**Driverless air-monitoring robot**

**Who and why**
- Chemical plants must watch the air on site and in the buffer zone around it. Fixed stations miss leaks between them, and walking rounds expose people.
- We need a wheeled robot that patrols site roads alone and reports live readings.

**What it does**
- Measures nine air quantities at once with three given analysers: each 250 x 86 x 170 mm, 2.8 kg, 12 V.
- Draws its sample at least 950 mm above ground, without rain.
- Shows the control room the full surroundings, day and night, from at least 1,200 mm.
- Drives at 6 km/h, and climbs and holds on a 15° slope.
- Works an 8-hour shift of up to 20 km, then recharges unattended; also by plug.

**Limits**
- Payload 35 kg, analysers included.
- At most 120 kg with the analysers, for the service van's hoist.
- At most 1,600 mm long and 1,750 mm high; passes a 1,000 mm gate in any steering position.
- Turns round on a 7.5 m road without reversing.
- 120 mm ground clearance, fully loaded.
- 24 V supply.

**Knocks and weather**
- All wheels stay on the ground with one on a 50 mm step.
- Hits a 150 mm kerb squarely at full speed without lasting bends.
- Takes a 300 N push at 1.3 m height.
- Outdoors all year, IP65; not for explosion zones.
- Analysers stay within 10 K of the outside air.

**Safety**
- Can be stopped by hand at the robot and by radio.

**Business**
- 30 robots a year.
- Build cost about €20,000 without analysers; at most €15,000 for tools in all.

---

**What the site asks of the wheels**

I expect about 138 kg with the analysers. The full 35 kg payload brings that to roughly 164 kg, or 400 N a wheel. On 15° the slope pulls 164 x 9.81 x sin 15° = 416 N. On 420 mm tyres that is 87 N m at the axle, and about 91 N m with rolling drag on tarmac.

The simplest layout has four fixed wheels and skids round. At a grip of 0.7 each tyre can push 280 N, and on this wheelbase and track 230 N of it must act fore or aft to turn on the spot. Four wheels then need 4 x 230 x 0.21 = 193 N m, twice the slope's demand, at every corner. It also takes at least two drive units and grinds the tyres. The 7.5 m road doesn't need it, so I steer the front wheels and drive the rear ones.

A mobility-vehicle transaxle brings motor, gears, differential, brake and encoder as one bought unit, which suits the cost aim. Its 500 W at 1,800 rpm is 2.65 N m; through 23.75:1 at 87% the axle gets 55 N m at 76 rpm, which is 6 km/h. The peak is 130 N m. The brake holds 6 x 23.75 = 142 N m. The differential is open, so climbing and holding both need grip under both rear tyres.

**Steering that survives a kerb**

A worm gearmotor holds its angle without a brake. It swings a 48 mm drop arm and two tie rods through ±32°, which turns the inner wheel 23° and the outer about 17°. The wheel's middle lies 82 mm outside its kingpin, so each newton at a tyre puts 0.052 N m on the steering shaft. Dragging both tyres round at standstill asks about 2 x 280 x 0.052 = 29 N m, against 25 rated and 50 peak.

I estimate a kerb's blow at 3.2 kN a wheel. If one wheel strikes first, that would put 166 N m on the shaft, so the gearmotor has a clutch that slips above 50 N m, and two welded stops catch the drop arm at 35°.

**Four wheels on uneven ground**

A front beam on a centre pivot would follow the 50 mm step, but would leave the front unsprung. I use equal double wishbones, 125 mm long and 100 mm apart. The transaxle rides on a trailing cradle, pivoted 211 mm ahead of the axle. All four corners use the same bought coil-over damper, whose 40 mm stroke gives about 60 mm at the wheel. The rear axle can't roll against the body, so the mast tilts with it.

Wishbones and uprights are 6061 aluminium, milled so that their pivot faces are true. The two subframes are laser-cut S235, welded with tabs and slots. Welding pulls their forks, so shims take up the difference. Two shear webs close the front subframe to a box against the kerb. The pivots turn in dry-running bushes on steel sleeves and need no grease.

**Batteries low, frame around them**

With everything on, about 195 W in the bay, 30 W of lamps and 65 W of heating make 2.3 kWh in eight hours. Twenty kilometres at a drag of 3%, which allows for gravel, take 268 Wh at the wheels, about 440 Wh from the battery. Two 12.8 V, 120 Ah lithium iron phosphate blocks hold 3.07 kWh and weigh 28 kg. Lead-acid of that capacity would weigh over twice as much.

The blocks are 345 mm long and lie between the axles, where a 908 mm wheelbase leaves 488 mm between the tyres. A bent tray holds them; a bulkhead closes each end, and a channel runs from each bulkhead over its axle. All are 4.76 mm 5052 aluminium, laser-cut, bent and welded, with no tooling. The same frame in steel would weigh nearly three times as much.

**Shells for thirty robots**

Injection moulds for shells this size would break the tool budget, and laminating costs hours by hand on every shell. Vacuum-formed ASA needs one simple tool a shape and stands the sun. Five formed shells make the body: two lower halves bonded into a tub, deck, hood and hump. Most small fittings are printed.

Formed walls vary and plastic grows. Over the 840 mm between the end screws, ASA moves 2.4 mm more than aluminium in 40 K, or 1.2 mm at each end. The screws therefore clamp metal sleeves in holes with 1.75 mm of play each way, and foam rings take up the wall.

**A mast for eyes and air**

Six cameras with 72° lenses stand 60° apart, so neighbouring views overlap by 12°; two more, just below them, look ahead and astern. Infrared lamps serve the night. The mast is aluminium tube, 108 mm below and 114 mm above, wide enough for the whole loom, and an aluminium stem leads the cameras' heat into it.

A push of 300 N at 1.3 m would bend the deck plate, so two ribs beneath it carry the load into the frame's walls. Each sees 1.56 kN at mid-span, which gives 54 MPa; beside a weld the sheet bears about 90.

The sample has its own stainless tube beside the mast. Air rises under the rim of a shut bell at about 0.8 m/s, too slowly to lift rain. It then falls through a heated line to a water trap, and passes the pump and all three analysers.

**Keeping the bay dry and cool**

An open fan would let spray in; a sealed box would cook the analysers. A blower moves 45 m³/h through pleated membranes. That air carries 15 W/K and the skin about 9 W/K, so 195 W warms the bay by 8 K.

**Charging, stopping and wiring**

Two nickel-plated copper plates under the belly meet contacts that rise from the dock. The axles hang lower than the plates, so the dock must keep its contacts below 130 mm while the robot drives in. A plug socket sits under the tail.

Three latching buttons stand round the mast, 846 mm up. One on its back alone could be reached only from behind, so each flank has its own. The buttons, wired in series, and a radio receiver act on one safety relay. It drops the contactor and both drivers' enables, and lets the brake fall. A person must press reset.

Fuses and drivers lie on an open panel under the hood. Motor cables leave through glands, and the rear ones hang in loops that follow the suspension. Within each bought unit every socket has its own keying.

**Building and reaching it**

The frame is welded first and takes its computers. The finished tub goes on from below, then both axles as complete units, then the wheels. Batteries, power panel, deck, mast and analyser shelf follow from above, and the hood closes on four screw locks. The tub comes off by its twelve screws once the axles are down, its cables and air lines are disconnected and the camera bar is drawn back out of the nose.

**Against the brief**

- **Speed and slope:** 6 km/h met by calculation. The slope needs 91 N m of 130 peak and is held with 142; a long climb exceeds the rated 55 and is to be tested. How long the motor bears it must first be worked out for the site's longest ramp; if too briefly, it needs a stronger one. Holding nose down is missed: there the braked rear tyres lose load and could slide in the wet. Both front wheels need power-off brakes that fall whenever the rear one does, hold the slope alone and can be released by hand. The front hubs must change to make room for them.
- **Shift:** shown only for new, warm blocks, about 2.8 of 3.07 kWh; to be tested in frost. Cold or age can take more than what is left, so larger blocks or a smaller draw must be worked out.
- **Recharging and 24 V:** 24 V and the plug are met, by two blocks in series and a 20 A socket. Charging unattended isn't shown: the dock with its rising contacts is still to be designed.
- **Payload:** met; 350 N spread over the shelf gives 38 MPa of 193 even without its flanges.
- **Mass:** missed, at an estimated 138 kg against 120. Can the van get a hoist for that and for what the changes in this list add? Until then it may lift the robot only without batteries and added payload: 138 - 28 = 110 kg before those changes, so it must first be weighed and found under 120.
- **Size:** met. About 1,420 long of 1,600 and 1,550 high of 1,750; about 765 wide with wheels straight, 860 at full lock, for a 1,000 gate.
- **Turning:** met, about 6.7 m of 7.5.
- **Clearance:** met, 140 mm standing and about 132 loaded, against 120.
- **Step:** met, 50 of about 60 mm.
- **Kerb:** to be tested. I estimate 160 MPa in the front channel's floor, of 193. Near its welds only about 90 is allowed: the stress there must be worked out, and the floor thickened if it is higher.
- **Push:** missed, for want of a safe margin. The ribs bear it, but 390 N m stands against 420 that keep the robot upright. It nearly tips. The track must grow by 100 mm: 138 x 9.81 x 0.36 = 487 N m, and 960 mm wide at full lock. That takes a wider transaxle and front subframe, as the kingpins must move out with the wheels.
- **Air:** nine channels, inlet at 1,079 mm, over the 950, met; rain to be tested.
- **View:** met by day, lowest head camera at 1,351 mm, over the 1,200; the reach of the night lamps is to be tested.
- **Patrol and live readings:** computers, sensors and an LTE router are aboard; the software is still to be written and tried on site.
- **Bay temperature and IP65:** 8 K calculated, without sun on the shells; both to be tested. Some 45 W of sun would bring it to the 10 K limit, so that heat must be calculated, and blower and membranes enlarged to suit.
- **Stops:** both provided. There is no bumper switch, so avoiding people rests on cameras and rangers. A safety-rated outdoor laser scanner, looking farther than the robot needs to stop, must halt it through a safe circuit of its own, which lets it drive on once the way is clear.
- **Cost:** not costed. Quotes must be set against €20,000 a robot and €15,000 for tools, the five forming tools among them. Formed shells, printed fittings, laser-cut frames and the bought transaxle serve it.

**Open points**

- The model that follows still lacks what slope, push and stops call for; each of the three holds up its release.
- The front brakes and their hubs, the wider axles, and the scanner's place and circuit are to be worked out, with their weight and current; a shift leaves 0.27 kWh, which cold or age alone can use up.
- The charging dock is still to be designed.
- The hoist waits for the buyer's answer, and the release waits with it.

design.py (build123d, millimetres) builds the pieces and their assembly, and ends with product, the parts list, where each made piece names the folder of its shop programs. Its other words: bodies: what moves as one, the first standing still; joins: how the copies of a body hold; joints: a tree, each at 0 in the pose drawn; stops: copies that meet at the end of a range; loops: pins that close a linkage; couples: gears, screws, belts and cables; rolls: how it runs on the floor; springs: their two ends; cables: drawn only; order: each copy with the way it comes from, and how far; show: about six seconds of the product at work; along: threaded on before the wire is fixed; carries: the load of its use; yearly: how many are made in a year; spec: the ratings, loads, sizes and flows of such a product; drives: what moves each axis; tools: tool points with their payload; unit: two parts of one bought reducer or screw. Part 1 of 5:

FILE: design.py
"""A driverless air laboratory on four wheels. The nose points to -x; the robot's left side is -y."""

import math
from functools import cache

from build123d import *


# ---------------------------------------------------------------- sizes: running gear
WHEELBASE, TRACK, TYRE_D, TYRE_W = 908, 620, 420, 145
FRONT = -442
REAR, AXLE_Z, WHEEL_Y = FRONT + WHEELBASE, TYRE_D / 2, TRACK / 2
TREAD_PITCHES, TREAD_DEPTH, SIDEWALL_RIBS = 42, 7, (0.13, 0.72, 0.78)  # the ribs: how far along the sidewall, from the bead
RIM_D, BEAD_D, RIM_W, RIM_SEAT, RIM_FACE = 220, 202.4, 98, 22, 46  # seat and face: from the wheel's middle plane
SPOKES, WHEEL_PCD, PILOT_D = 5, 66, 54
SPOKE_TURN = (90, 38, 20, 40)

# ---------------------------------------------------------------- sizes: body shells
WALL = 3.5
GLUE_GAP = 0.2
PARTING_GAP, TAPE_W, TAPE_T = 0.18, 30, 1  # the halves are bonded to one tub on a jig, and taped inside
HULL_R, ARCH_R, SKIRT_R, ROOT_R, SKIRT_Y = 18, 12, 12, 5, 145
# Facets of the right half of the lower body: a point on each, and the way it faces.
SIDE = ((0, 346, 300), (0.07, 1, -0.05))
CHEEK = ((-584, 190, 490), (-0.39, 1, 0.28))
FASCIA = ((-655, 0, 459), (-1, 0.295, 0.48))
CHIN = ((-655, 0, 459), (-1, 0.44, -0.39))
BROW = ((-556, 0, 620), (-1, 0.06, 0))  # carries the nose housing
BELLY = ((0, 0, 172), (0, 0.055, -1))
QUARTER = ((250, 336, 450), (0.22, 1, -0.05))
HAUNCH = ((470, 288, 470), (0.93, 1, -0.1))
TAIL = ((679, 0, 490), (1, 0.35, -0.15))
CROWN = ((-430, 0, 740), (0.12, 0.15, 1))  # closes the forming tool and is trimmed away
# The last facet of the front arch covers the battery tray; with the one before it, it leaves the tyre 14 at full lock and full bump
FRONT_ARCH = [((-634, 0, 405), (0.016, 0.297, -1)), ((-317, 292, 497), (-1.07, 0.26, -1)), ((-153, 345, 189), (-1, 0.07, -0.385)), ((-187, 192, 200), (-1, 0.3, -0.28))]
REAR_ARCH = [((454, 0, 440), (0, 0.055, -1)), ((154, 330, 193), (1, 0.22, -0.41))]
FRONT_FLOOR, REAR_FLOOR = ((0, 0, 326), (0, 0.055, -1)), ((0, 0, 392), (0, 0.055, -1))
SKIRT = ((0, SKIRT_Y, 400), (0, 1, 0))
FRONT_SKIRT = [FRONT_FLOOR, SKIRT, ((-618, 0, 403), (-1, 0.3, -0.31)), ((-560, 116, 340), (-1, 1, -0.3)), ((-634, 0, 427), (-0.016, -0.297, 1)), ((-170, 0, 0), (1, 0, 0))]
REAR_SKIRT = [REAR_FLOOR, SKIRT, ((556, 0, 400), (1, 0.3, -0.4)), ((0, 0, 490), (0, 0, 1)), ((190, 0, 0), (-1, 0, 0))]
DAMPER_BULGE = [((0, 145, 346), (0, 0.3, -1)), ((0, 166, 346), (0, 1, -0.05)), ((-520, 145, 346), (-1, 1, -0.1)), ((-392, 145, 346), (1, 1, 0)), ((0, 145, 480), (0, -0.297, 1)), ((0, 122, 0), (0, -1, 0))]
HULL_TOP = 702
# The top edge, x and z, runs 7 to 11 under hood and deck
HULL_EDGE = [(-512, HULL_TOP), (-441, 679), (-392, 649), (-214, 515), (-203, 472), (-181, 445), (250, 464),
             (300, 470), (440, 483), (472, 480), (500, 489), (600, 498), (629, 493), (646, 505), (664, 505), (682, 492), (720, 492)]
PANEL_T = 2
UPPER_PANEL = [(-171, 406), (-64, 326), (165, 305), (214, 437)]  # x, z on the side facet
LOWER_PANEL = [(-187, 404), (-120, 239), (146, 240), (164, 302), (-65, 323), (-175, 405)]
BADGE_AT, BADGE_D, BADGE_H, PANEL_SCREW_AT = (21, 372), 90, 30, (95, 346)
# Cooling air is drawn in through a membrane cassette on the rear arch's wall, and leaves through two more that stand on the floor of the nose
FAN_AT, FAN_PORTS, FAN_SCREWS, AIR_PORT_D = (78, 280), 42, 84, 36  # y and z; pitches of its ports and screws
FAN_D, FAN_H, FAN_PLENUM, INLET_SIZE = 97, 33, 8, (130, 140, 32)
OUTLET_AT, OUTLET_SIZE, OUTLET_PORTS = (-536, 59), (44, 84, 130), 42
# A formed wall is 1.7 to 4 thick. So each sleeve is longer than that and is clamped metal to metal, and a foam ring, 6 thick when free, takes up the rest
FLOAT_HOLE, FLOAT_SLEEVE, FLOAT_L = 11.5, (8, 18, 1.2), 7  # the shells float 1.75 each way on flanged sleeves: barrel, flange, its thickness; the barrel's length

# The upper shells flow through rings of points, each from the front middle along the right side to the rear middle.
DECK_BASE, HOOD_BASE, HUMP_BASE = 444, 474, 550  # the flats on which they stand while they are trimmed
LIP_SLOPE, LIP_RISE, LIP_RUN = 65, 13, 10
DECK_Z = 595
DECK_EDGE = [(-330, 0, 447), (-330, 360, 447), (-175, 371, 448), (252, 342, 467), (473, 294, 488), (641, 141, 501), (688, 0, 505)]
DECK_TOP = [(-150, 0), (-150, 190), (-100, 205), (240, 196), (470, 161), (616, 112), (654, 0)]
DECK_ROUND = [0.5, 0.2, 0.2, 0.12, 0.14, 0.25, 0.3]
DECK_OPENING = [(-172, 385), (-176, 371), (-198, 352), (-190, 338), (-40, 314), (165, 290), (200, 240)]  # under the hood
DECK_SEAL, DECK_SEAL_W = [(-199, 341), (-170, 346), (-40, 327), (165, 304), (220, 248), (281, 184)], 6  # round that opening
HUMP_Z, HOOD_Z, HOOD_TAIL_Z = 737, 731, 620
HUMP_TOP = [(-300, 0), (-298, 45), (-292, 75), (-275, 100), (-170, 135), (-20, 148), (95, 140), (126, 112), (134, 70), (136, 0)]
HUMP_SHOULDER = [(-335, 0, 736), (-334, 68, 736), (-328, 118, 735), (-318, 146, 733), (-190, 204, 719), (-20, 222, 714), (140, 212, 714), (174, 170, 720), (180, 110, 726), (182, 0, 728)]
HUMP_FOOT = [(-372, 0, HOOD_Z), (-370, 78, HOOD_Z), (-364, 138, HOOD_Z), (-350, 162, 724), (-205, 230, 642), (-30, 272, 550), (164, 238, 584), (206, 184, 611), (212, 120, HOOD_TAIL_Z), (214, 0, HOOD_TAIL_Z)]
HUMP_FLANGE = [(-402, 0, HOOD_Z), (-400, 82, HOOD_Z), (-394, 148, HOOD_Z), (-376, 180, 716), (-217, 250, 622), (-38, 294, 531), (176, 259, 565), (226, 195, 608), (238, 128, HOOD_TAIL_Z), (240, 0, HOOD_TAIL_Z)]
HOOD_CROWN = [(-530, 0, HOOD_Z), (-525, 84, HOOD_Z), (-510, 150, HOOD_Z), (-408, 192, 705), (-216, 284, 580), (-40, 310, 518), (178, 279, 547), (246, 199, 609), (260, 136, HOOD_TAIL_Z), (262, 0, HOOD_TAIL_Z)]
HOOD_SHOULDER = [(-650, 0, 766), (-618, 84, 735), (-572, 142, 716), (-424, 201, 688), (-212, 322, 532), (-40, 326, 509), (176, 300, 529), (264, 203, 609), (277, 143, HOOD_TAIL_Z), (279, 0, HOOD_TAIL_Z)]
HOOD_EDGE = [(-738, 0, 704), (-648, 124, 704), (-611, 155, 665), (-432, 221, 648), (-208, 366, 477), (-40, 348, 487), (174, 326, 504), (287, 211, 601), (296, 150, 607), (298, 0, 607)]
HOOD_ROUND = [0.14, 0.3, 0.3, 0.25, 0.15, 0.5, 0.25, 0.4, 0.4, 0.5]
LOCK_AT, REAR_LOCK_AT, DECK_SCREW_AT = (-473, 127), (255, 55), (232, 100)  # rear locks and screws
LOCK_BARREL, LOCK_BOLT = 25, 16

# Fittings of the nose
NOSE_FACE = ((-666, 0, 615), (-1, 0.62, -0.54))
NOSE_TOP, NOSE_STEP, NOSE_LIP, NOSE_BEVEL = 692, 650, 591, 554
BAFFLE_X, BAFFLE_T = -561, 4  # stands on the nose housing, under the hood
BAFFLE = [(728, 0), (724, 60), (717, 110), (711, 130), (698, 145), (683, 154), (NOSE_TOP - 34, 154), (NOSE_TOP, 114)]  # z, y
CORNER_SEAL, CORNER_SEAL_Y = (10, 20, 20), 136  # between baffle and body
SEAL_H, SEAL_GRIP = 52, 0.3  # the foam seals: their greatest rise, at the step in the body's edge; how far they are drawn into their cover, as a share of their width
STEP_SEAL = ((-214, -198.5), (320, 345))  # x and y of the foam block in that step
NOSE_WINDOWS, NOSE_WINDOW_Z, NOSE_WINDOW = (37, 132), 617, (47, 39, 3, 13)  # y of each; width, height, sharp and round corners
NOSE_LAMPS, NOSE_LAMP_Z, NOSE_DIMPLE = (19, 48, 77, 106), 675, (9, 558)
RANGERS = [(FASCIA, 35, 490), (CHEEK, -549, 499)]
POD_LENS, POD_LENGTH = (-563, 195, 598), 76
LAMP_FACE, LAMP_TOE, LAMP_SIZE, LAMP_DEPTH, LAMP_LENS = (-475, 297, 532), 30, 80, 54, 44
LAMP_SEAT, LAMP_BEZEL, LAMP_ROOM = 40, 11, 62  # depth of the lamp and of what holds it; the air space round its fins

# Mast, head and what stands on the deck
MAST_X, MAST_D, SLEEVE_D, MAST_WALL, MAST_STEP, MAST_LAP = 420, 107.95, 114.3, 3, 976, 50
SLEEVE_WALL, LAP_PLAY, MAST_PIN_D = 4.76, 0.35, 4  # the upper tube is bored to suit the lower, and sits on it by a shoulder; a spring pin astern sets the heading of each bonded lap
MAST_LEAD_IN, MAST_LEAD_ROUNDS = (3.5, 15), (5, 0.3)  # for the collar's O-ring, after ISO 3601-2: length and angle; radii at its root and tip
MAST_CHAMFER = (1.5, 30)  # leads the lower tube's foot into the flange's bore: length and angle
EDGE_BREAK = 0.3  # on the upper tube's ends, and on cut plate that is too long for the tumbler
HEAD_Z, HEAD_H, HEAD_BAND, HEAD_SOCKET, BOWL_H, BAND_Z = 1211, 229, 4, 22, 165, 98
HEAD_SIDE = [(61, 0), (81, 28), (93, 105), (98, HEAD_H)]  # radius, height
EYE_Z, LOW_EYE_Z, GLOW_Z = 181, 140, 207
EYES, LOW_EYES, GLOWS = range(30, 360, 60), (0, 180), range(15, 360, 30)
LID_D, LID_Z, LID_H, CAP_D, CAP_H = 212, 1435, 47, 112, 68
HEAD_BORE_R, SPIGOT_H = 87, 9  # inside of the head; the lid's spigot under the cap
BAND_BORE_R, LID_PLUG, BAND_KEY = 91, 10, (8, 3)  # the lid plugs so deep into the band's bore; the key that clocks the band on the bowl
BAND_TOP, HEAD_RING_Z, CAP_RING_Z = LID_Z - HEAD_Z, LID_Z - 4.5, LID_Z + LID_H + 4
CORD, GLAND_W, GLAND_H = 3, 4, 2.4  # O-rings and their grooves: 20% squeeze
HEAD_RING_D, CAP_RING_D, COLLAR_RING_D, COLLAR_RING_Z = 177, 99, 107, 39  # bores of the O-rings
PROBE_AT, PROBE_D, PROBE_WALL, PROBE_TOP, PROBE_LINE_D = (397, 212), 15.875, 3, 1115, 7
ANTENNAS = [(345, 158), (468, 128)]
NOSE_SCREWS, POD_SCREWS, LAMP_FOOT, NOSE_WALL = [(22, 580), (84, 596)], [(-506, 589), (-499, 602)], 13, 4
POD_BED = -537  # the foot is eased where the cheek starts to round into the nose
POD_CAMERA_L, POD_TURN, POD_WAY = 30, 39, (12, 9)  # behind the lens, the camera's lead turns toward the cheek; the room for that, and the hole
PILOT_HOLE, GLOW_D = 3.3, 10  # for 4.2 tapping screws; the small lamps
RING_Z, RING_R, POST_R, POSTS = 159, 74, 33, (0, 120, 240)  # camera ring in the head
STEM_D, STEM_BORE, STEM_LAP, STEM_WAY = 89, 76.2, 20, (14, 100)  # the stem under that ring; its holes for the low cameras' leads, and their height
LID_POST_L = 105
FLANGE_D, MAST_PCD, MAST_WAY, COLLAR_D, COLLAR_H = 140, 126, 80, 150, 50
MAST_SLEEVE, MAST_GASKET = (12, 6.4, 6), (142, 96, 4)  # the flange stands on sleeves, clear of the deck; the foam between them is pressed to 2.5
MAST_RIB_X, MAST_RIB_H = (MAST_X - 71, MAST_X + 66), 50  # front faces of the ribs under the deck plate
INTERCOM_Z, INTERCOM_SCREWS, SPEAKER_AT, BUTTON_AT = 748, (58, 196), (27, 0, 160), (25, 0, 34)  # from the back of the mast
STOP_AT, STOP_PANEL = (39, 0, 98), 4  # the stop button, 846 above the ground, in a dish in the back of the pod
FLANKS, FLANK_SCREW, FLANK_WAY = (60, -60), 33, 8  # two more stop buttons at that height: degrees from straight ahead; screws and cable ways, above and below the middle of each
INTERCOM_WAYS = [p[2] for p in (SPEAKER_AT, BUTTON_AT, STOP_AT)]
TAIL_LID = [(502, 0), (508, 122), (628, 122), (674, 66), (689, 0)]
TAIL_LID_H, TAIL_LID_SKIRT, TAIL_LID_SCREWS = 17, (596, 22), [(560, 70), (560, -70)]  # the skirt: where it begins, and its depth astern

# ---------------------------------------------------------------- sizes: frame
PLATE, SHEET, HEAVY, PLATE_R, SHEET_R = 4.76, 3.04, 6.35, 6.35, 4  # stock thicknesses; inner bend radii
BATTERY = (345, 175, 240)
TRAY_X, TRAY_Y, TRAY_Z, TRAY_FLANGE = 176.2, 187, 200, 230
TRAY_TOP = TRAY_Z + PLATE + BATTERY[2]
HORN_Y, HORN_ROOT = SKIRT_Y - WALL, TRAY_X + PLATE
FRONT_HORN_X, FRONT_HORN_Z, FRONT_HORN_TOP = -505, 350, 470
REAR_HORN_X, REAR_HORN_Z, REAR_HORN_TOP = 495, 414, DECK_Z - WALL - HEAVY
KNEE, GUSSET_L = [(0, 202), (8, 202), (76, 425), (76, 462), (0, 462)], 68  # from a bulkhead: how far out, z
LOCK_Z = HOOD_Z - LOCK_BARREL  # the flange into which the front hood locks screw
CLINCH = {4: (5.4, 7.9, 2), 6: (8.7, 11, 4)}  # clinch nuts: hole, body, height
FRONT_HULL_SCREWS, REAR_HULL_SCREWS = [(-365, 380), (-365, 425), (-305, 400)], [(335, 433), (405, 433), (475, 433)]
POST_D, POST_L, POST_Y, FRONT_POST_X, REAR_POST_X = 22.225, 29.24, 114, (FRONT - 44, FRONT + 50), (324, 454)
FRONT_POSTS, REAR_POSTS = ([(x, s * POST_Y) for s in (-1, 1) for x in row] for row in (FRONT_POST_X, REAR_POST_X))
DOUBLER_W, FRONT_DOUBLER_L, REAR_DOUBLER_L = 28, 122, 176  # on the horns' floors, under each pair of post screws
TAB_W, TAB_PLAY = 30, 0.2  # tabs and slots that place the subframes' plates for welding
GLANDS = [(FRONT_FLOOR, -360, 100, 16), (REAR_FLOOR, 420, 32, 16), (REAR_FLOOR, 380, 38, 25)]  # on the left: x, y and thread; the last takes the traction cable
TRACTION_D, GROMMET_OVER = 13, 6  # a sheathed, flexible 2 x 6 mm2; how much wider than a gland's thread the hole in the horn is
SWITCH_AT, CHARGE_Y, CHARGE_SIZE, CHARGE_PITCH = (45, 425), 90, (220, 60), 190  # under the tail: isolator on the left, charging socket on the right
RESET_Y = 96  # the stop relay's reset button, beside the isolator
CHARGE_T, CHARGE_SLEEVE, CHARGE_WASHER, LUG_T = 1.9, (12, 6.4, 6), (20, 6.4, 2), 1.5  # plate, sleeve, washer and lug are clamped metal to metal
BACKER_SIZE, BACKER_WALL, BACKER_GAP = (236, 64), 3, 0.5  # under the tray, over each charging plate; the belly floats under it
TERMINAL_X, TERMINAL_D, TERMINAL_H, ISOLATOR_STUDS, MAIN_FUSE_Y = 80, 20, 12, 30, (15, 85)
TRAP_AT, TRAP_D, TRAP_Z, TRAP_SCREW_PITCH = (75, 262), 48, (340, 456), 28  # the water trap hangs beside the tray, below the whole sampling line
TRAP_INLET_Z, DRAIN_HOLE = 440, 10
PANEL_X, PANEL_Y, PANEL_POSTS, PANEL_POST_L = (-450, -186), 175, [(x, s * y) for x, y in ((-442, 88), (-196, 124)) for s in (-1, 1)], 145  # the power panel lies open under the hood
PANEL_Z = FRONT_HORN_Z + PLATE + PANEL_POST_L
STRAP_Y, STRAP_LIFT, MOUNT_AT, MOUNT_H, MOUNT_STUD = 218, 3, (130, 218), 30, 10
SHELF_Z = TRAY_TOP + MOUNT_H
BOARD_SIZE, BOARD_T, BOARD_HOLES, BOARD_AT, BOARD_LIFT = (130, 100), 1.6, (120, 90), (-368, 122), 10
# Plugs of the power board, from its middle: one for each lead; the first eight stand along one edge, each behind its own fuse
BOARD_PLUGS = {**{name: (-49 + 14 * k, -29) for k, name in enumerate(("head lamps", "pump", "fan", "nose lamps", "left lamp", "right lamp", "heater", "permit"))}, "supply": (40, 41), "data": (-40, 41)}
BAR_SCREW_Y, CAMERA_L, CAMERA_SPACER, CAMERA_SPACER_L = 85, 61, (19.05, 8.2), 59  # the spacer: outside and bore
CAMERA_PIN, CAMERA_PIN_R, CAMERA_PIN_DEPTH = (2, 8), 6.8, 5  # two dowels clock each stereo camera and spacer
CAMERA_SLOT = (2.6, 2.02)  # one dowel of each pair enters a hole, the other this slot, so that their distance may be 0.3 off

# ---------------------------------------------------------------- sizes: suspension and steering
ARM_Y, ARM_L, ARM_Z, ARM_T, ARM_SPAN, ARM_FORK = 56, 125, (165, 265), 19.05, 100, 76.2
ARM_HOLD = (33, 32)  # two holes by which a wishbone is held while its faces are milled
BUSH_D, KINGPIN_BUSH_D = 14, 16  # reamed seats, H7
# Each pivot and each damper eye turns by dry-running bushes on two ground, collared sleeves, which meet in its middle and which its screw clamps between the cheeks of the fork.
# The sleeves alone set the end float. M8 is tightened to 25 N m (20 kN), the kingpin to 50 N m (32 kN): the collars bear on the cheeks at 100 to 110 MPa.
PIVOT_D, KINGPIN_D, PIVOT_HOLE, WASHER = 12, 14, 8.4, (16, 8.4, 1.6)
PIVOT_COLLAR, KINGPIN_COLLAR, COLLAR_T, FLANGE_T, END_FLOAT = 18, 22, 2, 1, 0.25  # the sleeves' collars; flange of a bush
SHIM_T = 1.5  # on both sides in each welded fork; chosen from 0 to 3, to take up what the welding has pulled
PIVOT_END = COLLAR_T + FLANGE_T + END_FLOAT / 2  # from a cheek or shim to the piece that turns
EYE_GAP, EYE_D = 44.45, 20  # over a pair of short sleeves; a damper's eye
EYE_W, WELDED_GAP, ARM_SLEEVES = EYE_GAP - 2 * PIVOT_END, EYE_GAP + 2 * SHIM_T, ARM_SPAN - 2 * SHIM_T
ARM_BAR = ARM_SLEEVES - 2 * PIVOT_END
DAMPER_LEVER, DAMPER_LEAN, DAMPER_STROKE = 90, (63, 136), 20
DAMPER_L, SPRING_SEATS = math.hypot(*DAMPER_LEAN), (28, 126)
KINGPIN_Y, EAR_Z, WEB_Y, KNUCKLE_R = 228, (185, 242), 28, 11  # EAR_Z: inner faces of the knuckle's ears
BOSS_Z = (EAR_Z[0] + PIVOT_END, EAR_Z[1] - PIVOT_END)
TIE_X, TIE_IN, TIE_OUT, BALL_W = FRONT + 76, 17, 209, 22
TIE_Z = EAR_Z[0] + BALL_W / 2
DROP_L, DROP_T, STEER_RANGE, STEER_BRACKET_Z = 48, 7.94, 32, 232
STEER_X, STEER_SHAFT_D, STEER_SQUARE = TIE_X + DROP_L, 22, (14, 19)  # the square: across flats and corners
STEER_STOP_AT, STEER_STOP = (-6, 48), (15.875, 24)  # from the shaft; the drop arm meets them at 35 degrees
SUBFRAME_Z, SHEAR_WEB_Y, KEEL_TAB = 153, 34, 24  # the two webs that close the front subframe to a box: their inner faces
GUARD_Z = SUBFRAME_Z - HEAVY - SHEET
GUARD = [(-616, 382), (-586, 270), (-586, 176), (-548, GUARD_Z + SHEET / 2), (FRONT + 45, GUARD_Z + SHEET / 2)]  # the black front plate's middle line, x and z
GUARD_SCREWS, STAY_Y = [(FRONT + k * 30, s * 22) for s in (-1, 1) for k in (-1, 1)], 70
PIVOT, CRADLE_Y, BEAM, BEAM_END, PAD_PITCH = (255, 164), 185, (31.75, 38.1, 2), 512, 60
BEAM_TOP = PIVOT[1] + BEAM[1] / 2
REAR_EYE, RIB_X, RIB_H, REAR_ROOF_X, HANGER_TABS = (392, 208), (322, 440), 16, (304, 474), (342, 430)
BRACE_FOOT, BRACE_LEAN, BRACE_L, BRACE_BAR = (270, 160), 25, 234, 26  # the cross between the inner hangers: x and z, degrees aft of upright, length, width of its bars
BRACE_HOLD, BRACE_HOLD_D = 100, 5.5  # four holes, so far from its middle, by which it is held while its edges are broken
HUB_BEARINGS, HUB_FLANGE, AXLE_END, HUB_BACK = (-40, 0), 6, 36, -24  # along the wheel's axis, from its middle plane
LAY_AT, MOTOR_AT, GEAR_R, CASE_Y = (-12, 68), (40, 82), (57, 12, 45, 9), (-150, -50)  # transaxle: centres from the axle; pitch radii

# ---------------------------------------------------------------- helpers
LOW = (Align.CENTER, Align.CENTER, Align.MIN)
HIGH = (Align.CENTER, Align.CENTER, Align.MAX)
CUT = Mode.SUBTRACT
UP, DOWN, AFT, FORE = (0, 0, 1), (0, 0, -1), (1, 0, 0), (-1, 0, 0)
SIDES = (-1, 1)  # left, right


def at(point, way=UP, across=None):
    """The place at a point whose z looks along way."""
    return Location(Plane(point, x_dir=across, z_dir=way))


def flip(point, side):
    """A point or direction of the right side, on either side."""
    x, y, z = Vector(point)
    return Vector(x, side * y, z)


def both(half):
    """A whole outline from its half with y >= 0."""
    return [*half, *((p[0], -p[1], *p[2:]) for p in half[::-1] if p[1])]


def on(facet, x=None, y=None, z=None, lift=0.0):
    """The point of a facet at which two coordinates are given, lifted off it."""
    origin, normal = Vector(facet[0]), Vector(facet[1]).normalized()
    point = Vector(x or 0, y or 0, z or 0)
    free = Vector(*(float(v is None) for v in (x, y, z)))
    return point + free * ((origin - point).dot(normal) / free.dot(normal)) + normal * lift


def facet_plane(facet, point=None, lift=0.0):
    """A sketch plane on a facet, with its y as near upright as can be."""
    normal = Vector(facet[1]).normalized()
    across = Vector(UP).cross(normal) if abs(normal.Z) < 0.99 else Vector(AFT) - normal * normal.X
    return Plane(Vector(point or facet[0]) + normal * lift, x_dir=across, z_dir=normal)


def block(facets, radius=0.0, grow=0.0, back=-60):
    """The convex body inside the facets, with rounded edges, grown or shrunk all round."""
    solid = brick((-1200, 1200), (back, 700), (-100, 1100))
    for facet in facets:
        solid = solid.split(facet_plane(facet, lift=-radius if radius else grow), keep=Keep.BOTTOM)
    return solid.offset_3d([], radius + grow, kind=Kind.ARC) if radius else solid


def turned_over(facets):
    return [(point, tuple(-v for v in way)) for point, way in facets]


def spans(shares, closed):
    """A row of points as straights and rounded corners; each span is three sets of weights. A share is how much of its edges a corner takes."""
    count, out = len(shares), []
    mix = lambda a, b, t: {a % count: 1 - t, b % count: t}
    for k in range(count):
        if closed or 0 < k < count - 1:
            out.append((mix(k, k - 1, shares[k]), {k: 1}, mix(k, k + 1, shares[k])))
        start, end = shares[k], 1 - shares[(k + 1) % count]
        if (closed or k < count - 1) and end - start > 1e-6:
            out.append(tuple(mix(k, k + 1, t) for t in (start, (start + end) / 2, end)))
    return out


def weighed(points, weights):
    return sum((points[k] * w for k, w in weights.items()), Vector())


def round_shares(half):
    return [*half, *half[-2:0:-1]]


def patches(rings, ring_round, corner_round, lift):
    """Bezier nets of the surface that flows through the rings, moved out along its normal by lift: one row of nets for each span across the rings."""
    rings = [[Vector(p) for p in both(ring)] for ring in rings]
    thirds = (0, 1 / 3, 2 / 3, 1)
    value = lambda p: [p[0] * (1 - t) ** 2 + p[1] * 2 * t * (1 - t) + p[2] * t ** 2 for t in thirds]
    slope = lambda p: [(p[1] - p[0]) * (1 - t) + (p[2] - p[1]) * t for t in thirds]
    poles = lambda p: (p[0], (p[1] * 18 - p[0] * 5 - p[2] * 9 + p[3] * 2) / 6, (p[2] * 18 - p[3] * 5 - p[1] * 9 + p[0] * 2) / 6, p[3])
    twice = lambda net, first, second: [second(column) for column in zip(*(first(row) for row in net))]
    rows = []
    for across in spans(ring_round, False):
        lines = [[weighed(column, w) for column in zip(*rings)] for w in across]
        rows.append([])
        for along in spans(round_shares(corner_round), True):
            net = [[weighed(line, w) for w in along] for line in lines]
            grids = twice(net, value, value), twice(net, slope, value), twice(net, value, slope)
            moved = [[p + u.cross(v).normalized() * lift for p, u, v in zip(*row)] for row in zip(*grids)]
            rows[-1].append(twice(moved, poles, poles))
    return rows


def faces_of(rows):
    """The faces of those nets, and the flat that closes the innermost ring."""
    flat = Face(Wire([Edge.make_bezier(*net[0]) for net in rows[0]]))
    return [flat, *(Face.make_bezier_surface(net) for row in rows for net in row)]


def sewn(faces):
    solid = Solid(Shell(faces))
    return solid if solid.volume > 0 else Solid(solid.wrapped.Reversed())


def formed_sheet(cage, outer, inner):
    """A shell of even wall between two lifts of a cage (rings, their rounding, the corners' rounding)."""
    top, under = patches(*cage, outer), patches(*cage, inner)
    rim = [Face.make_bezier_surface([a[-1], b[-1]]) for a, b in zip(top[-1], under[-1])]
    return sewn([*faces_of(top), *faces_of(under), *rim])


def trim_line(ring, corner_round):
    """A ring's outline as seen from above."""
    points = [Vector(*tuple(p)[:2]) for p in both(ring)]
    return Face(Wire([Edge.make_bezier(*(weighed(points, w) for w in span)) for span in spans(round_shares(corner_round), True)]))


def lip(edge, run):
    """The ring that lies run further down the lip's slope than the trimmed edge."""
    points, out = [Vector(p[0], p[1]) for p in both(edge)], []
    for k, point in enumerate(edge):
        a, b = (Vector(UP).cross(points[(j + 1) % len(points)] - points[j]).normalized() for j in (k - 1, k))
        shift = (a + b) / (1 + a.dot(b)) * run * math.cos(math.radians(LIP_SLOPE))
        out.append((point[0] + shift.X, point[1] and point[1] + shift.Y, point[2] - run * math.sin(math.radians(LIP_SLOPE))))
    return out


def between(first, second, share):
    return [tuple(u + (v - u) * share for u, v in zip(p, q)) for p, q in zip(first, second)]


def flat_rings(outline, z):
    """The flat top of a shell: an inner ring and the outline."""
    middle = (outline[0][0] + outline[-1][0]) / 2
    return [[(middle + (x - middle) * k, y * k, z) for x, y in outline] for k in (0.7, 1)]


def rounded_outline(points, radius):
    """A polygon with rounded corners; radius is one number, or one for each corner."""
    radii = radius if isinstance(radius, (list, tuple)) else [radius] * len(points)
    face = Face(Wire.make_polygon([tuple(p) for p in points]))
    for point, r in zip(points, radii):
        if r:
            face = face.fillet_2d(r, [face.vertices().sort_by_distance(Vector(tuple(point)))[0]])
    return face if face.normal_at().Z > 0 else -face


def revolved(profile, radius=0):
    """A body of revolution about z, from its half section (radius, height)."""
    return Solid.revolve(Plane.XZ * rounded_outline(profile, radius), 360, Axis.Z)


def bore(point, way, diameter, depth, start=1.0):
    """A cylinder that enters a face at a point, along way."""
    way = Vector(way).normalized()
    return Solid.make_cylinder(diameter / 2, depth + start, Plane(Vector(point) - way * start, z_dir=way))


def brick(x, y, z):
    """A box between two values of x, of y and of z."""
    return Solid.make_box(x[1] - x[0], y[1] - y[0], z[1] - z[0], Plane((x[0], y[0], z[0])))


def handed(part, side):
    """The right-hand piece, or its mirror image."""
    return part if side > 0 else part.mirror(Plane.XZ)


def drilled(holes):
    """The cutters of a list of holes, each (mouth, way, diameter, depth, "tap", "ream" or None)."""
    return [bore(mouth, way, diameter, depth, 3) for mouth, way, diameter, depth, _ in holes]


def bent(points, thickness, radius):
    """The section of a sheet whose middle runs through the points, with bends of that inner radius."""
    points = [Vector(p) for p in points]
    ways = [(b - a).normalized() for a, b in zip(points, points[1:])]
    corners, radii = [], []
    for side in SIDES:
        row = [(p + Vector(UP).cross(a + b) / (1 + a.dot(b)) * side * thickness / 2, a.cross(b).Z * side) for p, a, b in zip(points, [ways[0], *ways], [*ways, ways[-1]])]
        for point, turn in row[::side]:
            corners.append((point.X, point.Y))
            radii.append(0 if abs(turn) < 1e-9 else radius if turn > 0 else radius + thickness)
    return rounded_outline(corners, radii)


def window(plane, width, height, corner, depth):
    """The cutter of a rounded opening through a wall on that plane."""
    outline = rounded_outline([(i * width / 2, j * height / 2) for i, j in ((-1, -1), (1, -1), (1, 1), (-1, 1))], corner)
    return Solid.extrude(plane.offset(-depth) * outline, plane.z_dir * 2 * depth)


def across_x(x, y, z):
    return Plane((x, y, z), x_dir=(0, 1, 0), z_dir=AFT)


def across_y(x, y, z):
    return Plane((x, y, z), x_dir=AFT, z_dir=(0, -1, 0))

# ---------------------------------------------------------------- lower body
def softened(solid, radius):
    """Rounds the creases that the last step left, but not those at the parting."""
    meeting = {}
    for face in solid.faces():
        for edge in face.edges():
            meeting.setdefault(edge, []).append(face)
    creases = [e for e, f in meeting.items() if (e @ 0.5).Y > -19 and len(f) == 2 and f[0].normal_at(e @ 0.5).get_angle(f[1].normal_at(e @ 0.5)) > 3]
    return solid.fillet(radius, sorted(creases, key=lambda e: -e.length))


@cache
def hull_form(inset):
    """The faceted right half of the lower body, solid, before it is trimmed."""
    solid = block([SIDE, CHEEK, CHIN, BELLY, QUARTER, HAUNCH, TAIL, CROWN], HULL_R, -inset).split(Plane.XZ.offset(20), keep=Keep.BOTTOM)
    for hollow in (FRONT_ARCH, REAR_ARCH, [FASCIA, BROW]):
        solid = softened(solid.cut(block(turned_over(hollow), HULL_R, inset, back=-200)).solid(), ARCH_R - inset)
    for skirt in (FRONT_SKIRT, REAR_SKIRT, DAMPER_BULGE):
        solid = softened(solid.fuse(block(skirt, SKIRT_R, -inset).split(Plane.XZ.offset(20), keep=Keep.BOTTOM)).solid(), ROOT_R + inset)
    return solid


def square(pitch):
    return [(i * pitch / 2, j * pitch / 2) for i in SIDES for j in SIDES]


POD_CORNER = Vector(POD_LENS) + Vector(POD_TURN, 0, 0)
POD_EXIT = POD_CORNER.project_to_plane(facet_plane(CHEEK))
FAN_WALL = REAR_ARCH[1]
FAN_SEAT = facet_plane(FAN_WALL, on(FAN_WALL, y=FAN_AT[0], z=FAN_AT[1]))
FAN_PLACE = Location(FAN_SEAT) * at((0, 0, -WALL), DOWN, FORE)


def hull_holes(side):
    """Everything that passes through a body half."""
    through = lambda facet, diameter, **where: (on(facet, **where), inward(facet), diameter, 8, None)
    holes = [through(FASCIA, 19.5, y=RANGERS[0][1], z=RANGERS[0][2]), through(CHEEK, 19.5, x=RANGERS[1][1], z=RANGERS[1][2]),
             through(FASCIA, 32, y=NOSE_WINDOWS[0], z=NOSE_WINDOW_Z), through(BROW, 24, y=NOSE_WINDOWS[1], z=NOSE_WINDOW_Z),
             *(through(FASCIA, 4.5, y=y, z=z) for y, z in NOSE_SCREWS), *(through(BROW, 7, y=y, z=NOSE_LAMP_Z) for y in NOSE_LAMPS),
             (POD_EXIT, inward(CHEEK), POD_WAY[1], 8, None), *(through(CHEEK, 4.5, x=x, z=z) for x, z in POD_SCREWS),
             *((LAMP_ROOT.from_local_coords((0, k * LAMP_FOOT)), inward(CHEEK), 4.5 if k else 7, 8, None) for k in (-1, 0, 1)),
             *(through(SKIRT, FLOAT_HOLE, x=x, z=z) for x, z in FRONT_HULL_SCREWS + REAR_HULL_SCREWS),
             *((on(floor, x=x, y=y), Vector(UP), 25, 8, None) for floor, posts in ((FRONT_FLOOR, FRONT_POSTS), (REAR_FLOOR, REAR_POSTS)) for x, y in posts if y > 0),
             *(through(BELLY, CHARGE_SLEEVE[0] + 0.4, x=k * CHARGE_PITCH / 2, y=CHARGE_Y) for k in SIDES), through(REAR_SKIRT[2], 22.5, y=SWITCH_AT[0], z=SWITCH_AT[1]),
             *(through(FRONT_FLOOR, AIR_PORT_D, x=OUTLET_AT[0], y=OUTLET_AT[1] + k * OUTLET_PORTS / 2) for k in SIDES)]
    if side < 0:
        holes += [*(through(floor, d + 0.5, x=x, y=y) for floor, x, y, d in GLANDS), through(REAR_SKIRT[2], 16.5, y=RESET_Y, z=SWITCH_AT[1]),
                  through(SIDE, 12, x=BADGE_AT[0], z=BADGE_AT[1]), through(SIDE, PILOT_HOLE, x=PANEL_SCREW_AT[0], z=PANEL_SCREW_AT[1])]
    else:
        holes += [through(BELLY, DRAIN_HOLE, x=TRAP_AT[0], y=TRAP_AT[1]),
                  *((FAN_SEAT.from_local_coords(p), inward(FAN_WALL), d, 8, None) for pitch, d in ((FAN_PORTS, AIR_PORT_D), (FAN_SCREWS, 4.5)) for p in square(pitch))]
    return [(flip(mouth, side), flip(way, side), *rest) for mouth, way, *rest in holes]


def hull_outline():
    """A body half as seen from the side, with its trimmed top edge."""
    return rounded_outline([(-720, 150), (-720, HULL_TOP), *HULL_EDGE, (720, 150)], [0, 0, 0, 60, 60, 0, 20, 12, 20, 0, 0, 20, 0, 0, 20, 0, 0, 20, 0, 0])


@cache
def trimmed_hull():
    with BuildPart() as hull:
        add(hull_form(0))
        add(hull_form(WALL), mode=CUT)
        extrude(Plane.XZ.offset(-PARTING_GAP / 2) * hull_outline(), amount=400, dir=(0, 1, 0), mode=Mode.INTERSECT)
    return hull.part.solid()


def make_body_half(side):
    with BuildPart() as half:
        add(handed(trimmed_hull(), side))
        add(drilled(hull_holes(side)), mode=CUT)
    return half.part


def make_seam_tape():
    """Laps the seam of the two halves on the inside, from the brow along the belly to the tail"""
    strip = Solid.extrude(Plane.XZ * (Pos(0, -4) * hull_outline()), (0, TAPE_W / 2, 0))
    half = (hull_form(WALL) & strip).cut(hull_form(WALL + TAPE_T)).solid()
    with BuildPart() as tape:
        add([half, handed(half, -1)])
    return tape.part


# ---------------------------------------------------------------- deck, hood and hump
DECK_CAGE = ([*flat_rings(DECK_TOP, DECK_Z), lip(DECK_EDGE, -LIP_RISE - 4), lip(DECK_EDGE, LIP_RUN)], [0, 0.1, 0.38, 0], DECK_ROUND)
HOOD_CAGE = ([*flat_rings(HUMP_TOP, 690), between(HUMP_FOOT, HUMP_FLANGE, -0.4), between(HUMP_FOOT, HUMP_FLANGE, 1.3), HOOD_CROWN, HOOD_SHOULDER, lip(HOOD_EDGE, -LIP_RISE), lip(HOOD_EDGE, LIP_RUN)], [0, 0.3, 0.2, 0.2, 0.4, 0.5, 0.4, 0], HOOD_ROUND)
HUMP_CAGE = ([*flat_rings(HUMP_TOP, HUMP_Z), HUMP_SHOULDER, HUMP_FOOT, between(HUMP_FOOT, HUMP_FLANGE, 1.2)], [0, 0.5, 0.25, 0.25, 0], HOOD_ROUND)
LOCKS = [(x, s * y, z) for (x, y), z in ((LOCK_AT, HOOD_Z), (REAR_LOCK_AT, HOOD_TAIL_Z)) for s in SIDES]
HUMP_EDGE, HOOD_OPENING = between(HUMP_FOOT, HUMP_FLANGE, 0.9), between(HUMP_FOOT, HUMP_FLANGE, 0.1)


def deck_outline():
    opening = rounded_outline([(-400, 385), *both(DECK_OPENING), (-400, -385)], [0, 0, 0, 0, 0, 30, 30, 30, 30, 30, 30, 0, 0, 0, 0, 0])
    cables = Face(Wire.make_circle(MAST_WAY / 2, Plane((MAST_X, 0, 0))))
    return (trim_line(DECK_EDGE, DECK_ROUND) - opening - cables).faces().sort_by(SortBy.AREA)[-1]


def hood_outline():
    return (trim_line(HOOD_EDGE, HOOD_ROUND) - trim_line(HOOD_OPENING, HOOD_ROUND)).face()


def hump_outline():
    return trim_line(HUMP_EDGE, HOOD_ROUND)


def deck_holes():
    flat = [*(((MAST_X + x, y), MAST_SLEEVE[0] + 0.4) for x, y in MAST_SCREWS), *((p, 4.5) for p in TAIL_LID_SCREWS),
            *(((x, s * y), d) for (x, y), d in ((ANTENNAS[0], 12.5), (ANTENNAS[1], 12.5), (REAR_LOCK_AT, 6.6), (DECK_SCREW_AT, FLOAT_HOLE)) for s in SIDES)]
    return [*(((*p, DECK_Z), DOWN, d, 8, None) for p, d in flat), (probe_root(), DOWN, 16.5, 16, None)]


def hood_holes():
    """The front locks place the hood; round the rear ones it may grow and shrink."""
    return [(point, DOWN, 19 if point[0] < 0 else 23, 8, None) for point in LOCKS]


def make_deck():
    with BuildPart() as deck:
        add(formed_sheet(DECK_CAGE, 0, -WALL))
        extrude(Pos(0, 0, DECK_BASE) * deck_outline(), amount=400, dir=UP, mode=Mode.INTERSECT)
        add([bore(mouth, way, diameter, depth, 9) for mouth, way, diameter, depth, _ in deck_holes()], mode=CUT)
    return deck.part


def make_hood():
    with BuildPart() as hood:
        add(formed_sheet(HOOD_CAGE, 0, -WALL))
        extrude(Pos(0, 0, HOOD_BASE) * hood_outline(), amount=400, dir=UP, mode=Mode.INTERSECT)
        add(drilled(hood_holes()), mode=CUT)
    return hood.part


def make_hump():
    with BuildPart() as hump:
        add(formed_sheet(HUMP_CAGE, GLUE_GAP + WALL, GLUE_GAP))
        extrude(Pos(0, 0, HUMP_BASE) * hump_outline(), amount=400, dir=UP, mode=Mode.INTERSECT)
    return hump.part


def pressed(cage, width):
    """A shell as it presses on a foam seal of that width."""
    return formed_sheet(cage, 0, SEAL_GRIP * width - WALL)


def over_edge():
    """The room above the top edge of the right body half."""
    strip = (Pos(0, SEAL_H) * hull_outline() - hull_outline()).faces().sort_by(SortBy.AREA)[-1]
    return Solid.extrude(Plane.XZ * strip, (0, 400, 0))


@cache
def edge_seals():
    flanks, (ahead, behind) = [SIDE, CHEEK, QUARTER, HAUNCH, TAIL], STEP_SEAL[0]
    band = (block(flanks, HULL_R) - block(flanks, HULL_R, -WALL)) & over_edge()
    stretch = lambda x0, x1: (band & brick((x0, x1), (PARTING_GAP / 2, 400), (0, 800))).solid()
    longest = lambda shape: max(shape.solids(), key=lambda part: (round(part.bounding_box().size.X), -part.center().Z))
    tip, hood = min(x for x, _ in DECK_OPENING) + 1, pressed(HOOD_CAGE, WALL)
    deck, over_tip = pressed(DECK_CAGE, WALL) & brick((tip, 800), (-10, 400), (0, 800)), brick((behind - 1, tip + 60), (300, 400), (467, 600))
    step = (over_edge() & brick(*STEP_SEAL, (0, 800))).cut(hood).solids().sort_by(Axis.Z)[0]
    return longest(stretch(BAFFLE_X + BAFFLE_T, ahead).cut(hood)), step, longest(stretch(behind, 700).cut(deck, over_tip))


def make_body_seal(k, side):
    with BuildPart() as seal:
        add(handed(edge_seals()[k], side))
    return seal.part


def make_nose_baffle():
    """Closes the room between the nose housing and the hood."""
    with BuildPart() as baffle:
        extrude(rounded_outline([(y, z) for z, y in both(BAFFLE)], 0), amount=BAFFLE_T)
    return baffle.part


def make_nose_seal():
    top = [(-y, z) for z, y in BAFFLE[5:0:-1]] + [(y, z) for z, y in BAFFLE[:6]]
    strip = rounded_outline([*top, *((y, z + SEAL_H) for y, z in top[::-1])], 0)
    with BuildPart() as seal:
        add(Solid.extrude(across_x(BAFFLE_X, 0, 0) * strip, (BAFFLE_T, 0, 0)).cut(pressed(HOOD_CAGE, BAFFLE_T)).solids().sort_by(Axis.Z)[0])
    return seal.part


def make_corner_seal():
    with BuildPart() as seal:
        Box(*CORNER_SEAL, align=(Align.MIN, Align.CENTER, Align.MAX))
    return seal.part


def make_deck_seal():
    """Stands on the deck, round its opening, and meets the hood."""
    wall = Solid.extrude(Pos(0, 0, DECK_BASE) * bent(both(DECK_SEAL), DECK_SEAL_W, 30), (0, 0, 200))
    with BuildPart() as seal:
        add(wall.cut(formed_sheet(DECK_CAGE, 0, -WALL), pressed(HOOD_CAGE, DECK_SEAL_W)).solids().sort_by(SortBy.VOLUME)[0])
    return seal.part

# ---------------------------------------------------------------- fittings on the lower body
def mount(facet, point, side, lift=0.0):
    """The place of a fitting on a facet of either side; its z points out of the body."""
    return Location(facet_plane((flip(point, side), flip(facet[1], side)), lift=lift))


def own(solid, place, side=1):
    """A solid that was laid out on the right side, as the piece of that side about its own origin."""
    return place.inverse() * handed(solid, side)


def inward(facet):
    return -Vector(facet[1]).normalized()


def panel_outline(points):
    plane = facet_plane(SIDE)
    corners = [plane.to_local_coords(on(SIDE, x=x, z=z)) for x, z in points]
    return rounded_outline([(p.X, p.Y) for p in corners], [3, 110, 3, 8] if len(points) == 4 else [6, 22, 30, 3, 113, 3])


def make_upper_panel(vented=False):
    with BuildPart() as panel:
        extrude(panel_outline(UPPER_PANEL), amount=PANEL_T)
        if vented:
            with Locations(facet_plane(SIDE).to_local_coords(on(SIDE, x=BADGE_AT[0], z=BADGE_AT[1]))):
                Hole(3.1)  # the exhaust line is sealed into it
            with Locations(facet_plane(SIDE).to_local_coords(on(SIDE, x=PANEL_SCREW_AT[0], z=PANEL_SCREW_AT[1]))):
                Hole(2.25)
    return panel.part


def make_vented_panel():
    return make_upper_panel(True)


def make_lower_panel():
    with BuildPart() as panel:
        extrude(panel_outline(LOWER_PANEL), amount=PANEL_T)
    return panel.part


def panel_place(side):
    place = mount(SIDE, SIDE[0], side)
    return place if side > 0 else place * Location((0, 0, PANEL_T), (0, 180, 0))


def make_badge():
    """The round cover over the exhaust; the air leaves by the slot underneath."""
    with BuildPart() as badge:
        Cylinder(BADGE_D / 2, BADGE_H, align=LOW)
        chamfer(badge.edges().sort_by(Axis.Z)[-1], 1.5)
        Cylinder(BADGE_D / 2 - 4, BADGE_H - 3, align=LOW, mode=CUT)
        add(brick((-14, 14), (-BADGE_D, 0), (0, 8)), mode=CUT)
    return badge.part


def nose_place(side):
    return at((BROW[0][0], 0, NOSE_WINDOW_Z), (0, side, 0), AFT)


def window_place(y, side, lift=-3.0):
    return mount(NOSE_FACE, on(NOSE_FACE, y=y, z=NOSE_WINDOW_Z), side, lift)


def nose_lamp_place(y, side):
    return at(flip(on(NOSE_FACE, y=y, z=NOSE_LAMP_Z) + Vector(4, 0, 0), side), FORE)


def window_outline(grow=0.0):
    """Of a right-hand nose window: sharp at the top toward the middle and at the bottom toward the side, round between."""
    width, height, sharp, soft = NOSE_WINDOW
    return rounded_outline([(i * (width + grow) / 2, j * (height + grow) / 2) for i, j in ((-1, -1), (1, -1), (1, 1), (-1, 1))], [r + grow / 2 for r in (sharp, soft) * 2])


def pane_place(y, side):
    """The left panes are the right ones turned over."""
    return window_place(y, side) if side > 0 else window_place(y, side) * Location((0, 0, 2), (0, 180, 0))

def make_nose_half(side):
    """Half of the camera housing under the hood's beak. It is hollow from the back, but for the tubes of its cameras and lamps and the bosses of its screws."""
    limits = [((0, 161, 590), (0, 1, -0.08)), ((0, 0, 546), (0, 0.25, -1)), ((0, 0, NOSE_TOP), UP), ((0, 114, NOSE_TOP), (0, 0.85, 1)), ((0, 0, 0), (0, -1, 0)),
              ((-705, 0, 0), FORE), ((0, 157, 0), (0, 1, 0)), (on(NOSE_FACE, y=0, z=NOSE_BEVEL, lift=-3), (-1, 0.9, -1.7))]
    step, back = lambda lift: (on(NOSE_FACE, y=0, z=615, lift=lift), NOSE_FACE[1]), ((-549, 0, 0), AFT)
    with BuildPart() as hollow:
        add(block([step(-3), *limits], grow=-NOSE_WALL))
        add([bore((-700, y, NOSE_WINDOW_Z), AFT, 30, 200) for y in NOSE_WINDOWS], mode=CUT)
        for y in NOSE_LAMPS:
            add([bore(nose_lamp_place(y, 1).position, AFT, d, length, 10) for d, length in ((16, 15), (11, 160))], mode=CUT)
        add([bore(on(FASCIA, y=y, z=z), FASCIA[1], 12, 60) for y, z in NOSE_SCREWS], mode=CUT)
    with BuildPart() as laid:
        add(block([step(-3), back, *limits]))
        add(block([NOSE_FACE, ((0, 0, NOSE_LIP), DOWN), back, *limits]))
        add(block([step(3), ((0, 0, NOSE_STEP), DOWN), back, *limits]))
        add(block(turned_over([FASCIA, BROW]), HULL_R + 2), mode=Mode.INTERSECT)
        add(hollow.part, mode=CUT)
        for y in NOSE_WINDOWS:
            extrude(Plane(window_place(y, 1)) * window_outline(0.6), amount=4, mode=CUT)
            loft([Plane(window_place(y, 1, lift)) * window_outline(grow) for lift, grow in ((-1.8, 0), (0.2, 8))], mode=CUT)  # the bevel round the window
            add(bore((-700, y, NOSE_WINDOW_Z), AFT, 24, 200), mode=CUT)
        for y in NOSE_LAMPS:
            seat = nose_lamp_place(y, 1).position
            add([bore(seat + Vector(-30, 0, 0), AFT, 14, 30), bore(seat, AFT, GLOW_D + 0.2, 12), bore(seat, AFT, 6, 160)], mode=CUT)
        for y, z in NOSE_SCREWS:
            add(bore(on(FASCIA, y=y, z=z), FASCIA[1], PILOT_HOLE, 16), mode=CUT)
        add(bore(on(NOSE_FACE, y=NOSE_DIMPLE[0], z=NOSE_DIMPLE[1]), inward(NOSE_FACE), 7, 5.5), mode=CUT)
    with BuildPart() as nose:
        add(own(laid.part.solid(), nose_place(side), side))
    return nose.part


def make_nose_window():
    with BuildPart() as window:
        extrude(window_outline(), amount=2)
    return window.part


def pod_place(side):
    return mount(CHEEK, on(CHEEK, x=POD_LENS[0], z=POD_LENS[2]), side)


def make_pod(side):
    """The fairing of a cheek camera. The camera goes in from the front, its lead first; behind it the lead has a room of its own, and a hole through the cheek."""
    x, y, z = POD_LENS
    rows = [(0, -14, 14, -14, 14, 12), (16, -36, 22, -19, 21, 8), (POD_LENGTH - 12, -30, 21, -19, 15, 8), (POD_LENGTH, -24, 9, -18, 10, 5)]
    with BuildPart() as laid:
        for along, y0, y1, z0, z1, corner in rows:
            with BuildSketch(Plane.YZ.offset(x + along)), Locations((y + (y0 + y1) / 2, z + (z0 + z1) / 2)):
                RectangleRounded(y1 - y0, z1 - z0, corner)
        loft(ruled=True)
        split(bisect_by=facet_plane(CHEEK))
        add([bore(POD_LENS, AFT, 19.2, POD_CAMERA_L + 2), bore(POD_LENS, AFT, POD_WAY[0], POD_TURN + 6), bore(POD_EXIT, CHEEK[1], POD_WAY[1], (POD_CORNER - POD_EXIT).length)], mode=CUT)
        add([bore(on(CHEEK, x=along, z=high), CHEEK[1], PILOT_HOLE, 11) for along, high in POD_SCREWS], mode=CUT)
        add(bore(on(CHEEK, x=POD_BED, z=z), CHEEK[1], 18, 0.5), mode=CUT)
    with BuildPart() as pod:
        add(own(laid.part.solid(), pod_place(side), side))
    return pod.part


LAMP_WAY = Vector(-math.cos(math.radians(LAMP_TOE)), math.sin(math.radians(LAMP_TOE)), 0)
LAMP_ROOT = facet_plane(CHEEK, on(CHEEK, x=-430, z=524))  # the foot on the cheek


def lamp_place(side):
    return mount((LAMP_FACE, LAMP_WAY), LAMP_FACE, side)


def octagon(size, corner):
    """A square with bevelled corners."""
    a, b = size / 2, size / 2 - corner
    return rounded_outline([(a, -b), (a, b), (b, a), (-b, a), (-a, b), (-a, -b), (-b, -a), (b, -a)], 8)


def make_lamp_housing(side):
    """A cowl round the lamp's fins: air enters underneath and leaves at the back. The lead is sealed into the foot."""
    face, flue = Plane(lamp_place(1)), (LAMP_ROOM + LAMP_LENS) / 4
    with BuildPart() as laid:
        for depth, size, corner in ((0, LAMP_SIZE - 12, 10), (9, LAMP_SIZE, 13), (LAMP_DEPTH - 14, LAMP_SIZE, 13), (LAMP_DEPTH, LAMP_SIZE - 14, 10)):
            with BuildSketch(face.offset(-depth)):
                add(octagon(size, corner))
        loft(ruled=True)
        with BuildSketch(LAMP_ROOT):
            SlotCenterToCenter(2 * LAMP_FOOT, 18, rotation=90)
        extrude(amount=30)
        split(bisect_by=facet_plane(CHEEK))
        with BuildSketch(face):
            RectangleRounded(LAMP_LENS + 0.4, LAMP_LENS + 0.4, 5)
        extrude(amount=-LAMP_SEAT, mode=CUT)
        with BuildSketch(face.offset(-LAMP_BEZEL)):
            RectangleRounded(LAMP_ROOM, LAMP_ROOM, 8)
            with Locations((0, -LAMP_SIZE / 2)):
                Rectangle(LAMP_LENS, LAMP_SIZE / 2)
        extrude(amount=LAMP_BEZEL - LAMP_SEAT + 0.5, mode=CUT)
        with BuildSketch(face.offset(2 - LAMP_SEAT)):
            with Locations((-2, flue)):
                SlotOverall(LAMP_LENS - 4, 7.5)
            with Locations((-flue, -2)):
                SlotOverall(LAMP_LENS - 4, 7.5, rotation=90)
        extrude(amount=-LAMP_DEPTH / 2, mode=CUT)
        add(bore(LAMP_ROOT.origin, CHEEK[1], 7, 42), mode=CUT)
        add([bore(LAMP_ROOT.from_local_coords((0, k * LAMP_FOOT)), CHEEK[1], PILOT_HOLE, 15) for k in SIDES], mode=CUT)
    with BuildPart() as housing:
        add(own(laid.part.solid(), lamp_place(side), side))
    return housing.part


def ranger_place(ranger, side):
    facet, first, z = ranger
    return mount(facet, on(facet, y=first, z=z) if facet is FASCIA else on(facet, x=first, z=z), side)


# ---------------------------------------------------------------- mast and head
FLANGE_Z = DECK_Z - WALL + MAST_SLEEVE[2]
MAST_FOOT, LOWER_MAST_Z = FLANGE_Z + HEAVY, FLANGE_Z + 1
LOWER_MAST_L, UPPER_MAST_L = MAST_STEP + MAST_LAP - LOWER_MAST_Z, HEAD_Z + HEAD_SOCKET - MAST_STEP


def radial(angle, radius, z):
    """A place round the mast that looks outward; angle 0 is straight ahead."""
    way = Vector(-math.cos(math.radians(angle)), -math.sin(math.radians(angle)), 0)
    return at(way * radius + Vector(0, 0, z), way, Vector(UP).cross(way))


def ring_points(radius, angles):
    return [tuple(radial(angle, radius, 0).position)[:2] for angle in angles]


MAST_SCREWS = ring_points(MAST_PCD / 2, range(30, 360, 60))


def mast_flange_holes():
    return [((*p, HEAVY), DOWN, 6.6, 8, None) for p in MAST_SCREWS]


def make_mast_flange():
    with BuildPart() as flange:
        with BuildSketch():
            Circle(FLANGE_D / 2)
            Circle(MAST_D / 2 + 0.15, mode=CUT)
        extrude(amount=HEAVY)
        add(drilled(mast_flange_holes()), mode=CUT)
    return flange.part


def make_mast_gasket():
    """Holds the deck down and seals it round the mast, whatever its wall has come to."""
    with BuildPart() as gasket:
        with BuildSketch():
            Circle(MAST_GASKET[0] / 2)
            Circle(MAST_GASKET[1] / 2, mode=CUT)
            with Locations(MAST_SCREWS):
                Circle(MAST_SLEEVE[0] / 2, mode=CUT)
        extrude(amount=MAST_GASKET[2])
    return gasket.part


MAST_PIN_Z = (MAST_STEP + MAST_LAP / 2, HEAD_Z + HEAD_SOCKET / 2)


def lower_mast_holes():
    """Two tapped holes and three cable ways for the intercom, two of each for either flank's stop button, and the hole of the pin."""
    astern = lambda z: (MAST_D / 2, 0, z - LOWER_MAST_Z)
    flanks = [(place.position, -Plane(place).z_dir, d, 8, how) for z, d, how in ((FLANK_SCREW, 4, "tap"), (FLANK_WAY, 10, None)) for k in SIDES
              for place in (radial(angle, MAST_D / 2, INTERCOM_Z + STOP_AT[2] + k * z - LOWER_MAST_Z) for angle in FLANKS)]
    return [*((astern(INTERCOM_Z + z), FORE, 4, 8, "tap") for z in INTERCOM_SCREWS), *((astern(INTERCOM_Z + z), FORE, 10, 8, None) for z in INTERCOM_WAYS), (astern(MAST_PIN_Z[0]), FORE, MAST_PIN_D, 8, None), *flanks]


def upper_mast_holes():
    return [((SLEEVE_D / 2, 0, z - MAST_STEP), FORE, MAST_PIN_D, 8, None) for z in MAST_PIN_Z]


MAST_BORE_R = MAST_D / 2 - MAST_WALL
MAST_FOOT_R, MAST_TIP_R = (MAST_D / 2 - length * math.tan(math.radians(angle)) for length, angle in (MAST_CHAMFER, MAST_LEAD_IN))
MAST_SECTION = [(MAST_BORE_R, 0), (MAST_FOOT_R, 0), (MAST_D / 2, MAST_CHAMFER[0]), (MAST_D / 2, LOWER_MAST_L - MAST_LEAD_IN[0]), (MAST_TIP_R, LOWER_MAST_L), (MAST_BORE_R, LOWER_MAST_L)]
MAST_ROUNDS = [0, 0, 0, *MAST_LEAD_ROUNDS, 0]


def make_lower_mast():
    """Its top end tapers to less than the bore of the collar's O-ring, which slides on over it, greased with silicone."""
    with BuildPart() as mast:
        add(revolved(MAST_SECTION, MAST_ROUNDS))
        add(drilled(lower_mast_holes()), mode=CUT)
    return mast.part


def lap_bore(end, depth):
    """A seat in one end of the upper mast, from its lead-in to its shoulder."""
    seat = (MAST_D + LAP_PLAY) / 2
    return [(seat + 1, end), (seat, end + math.copysign(1, depth)), (seat, end + depth), (SLEEVE_D / 2 - SLEEVE_WALL - 0.2, end + depth)]


LAP_BORE, STEM_SEAT = lap_bore(0, MAST_LAP), lap_bore(UPPER_MAST_L, -STEM_LAP)


def make_upper_mast():
    with BuildPart() as mast:
        Cylinder(SLEEVE_D / 2, UPPER_MAST_L, align=LOW)
        chamfer(mast.edges().filter_by(GeomType.CIRCLE), EDGE_BREAK)
        Hole(SLEEVE_D / 2 - SLEEVE_WALL)
        add([revolved([(0, seat[0][1]), *seat[:3], (0, seat[2][1])]) for seat in (LAP_BORE, STEM_SEAT)], mode=CUT)
        add(drilled(upper_mast_holes()), mode=CUT)
    return mast.part


def make_mast_collar():
    """The flared foot that hides the flange and its screws; it slides up the mast on its O-ring to free them."""
    foot, neck, groove = COLLAR_D / 2, MAST_D / 2 + 0.15, MAST_D / 2 + GLAND_H
    low, high = COLLAR_RING_Z - GLAND_W / 2, COLLAR_RING_Z + GLAND_W / 2
    with BuildPart() as collar:
        outside = [(foot, 0), (foot, 8), (foot - 3, 12), (foot - 3.5, 26), (neck + 7, 33), (neck + 8.5, COLLAR_H - 8), (neck + 3, COLLAR_H)]
        add(revolved([(foot - 3.5, 0), *outside, (neck, COLLAR_H), (neck, 32), (foot - 6, 18), (foot - 6, 11), (foot - 3.5, 9)], [0, 0, 3, 3, 8, 2, 7, 0, 0, 0, 0, 0, 0]))
        add(revolved([(neck - 1, low - 3), (groove, low), (groove, high), (neck - 1, high)]), mode=CUT)
    return collar.part
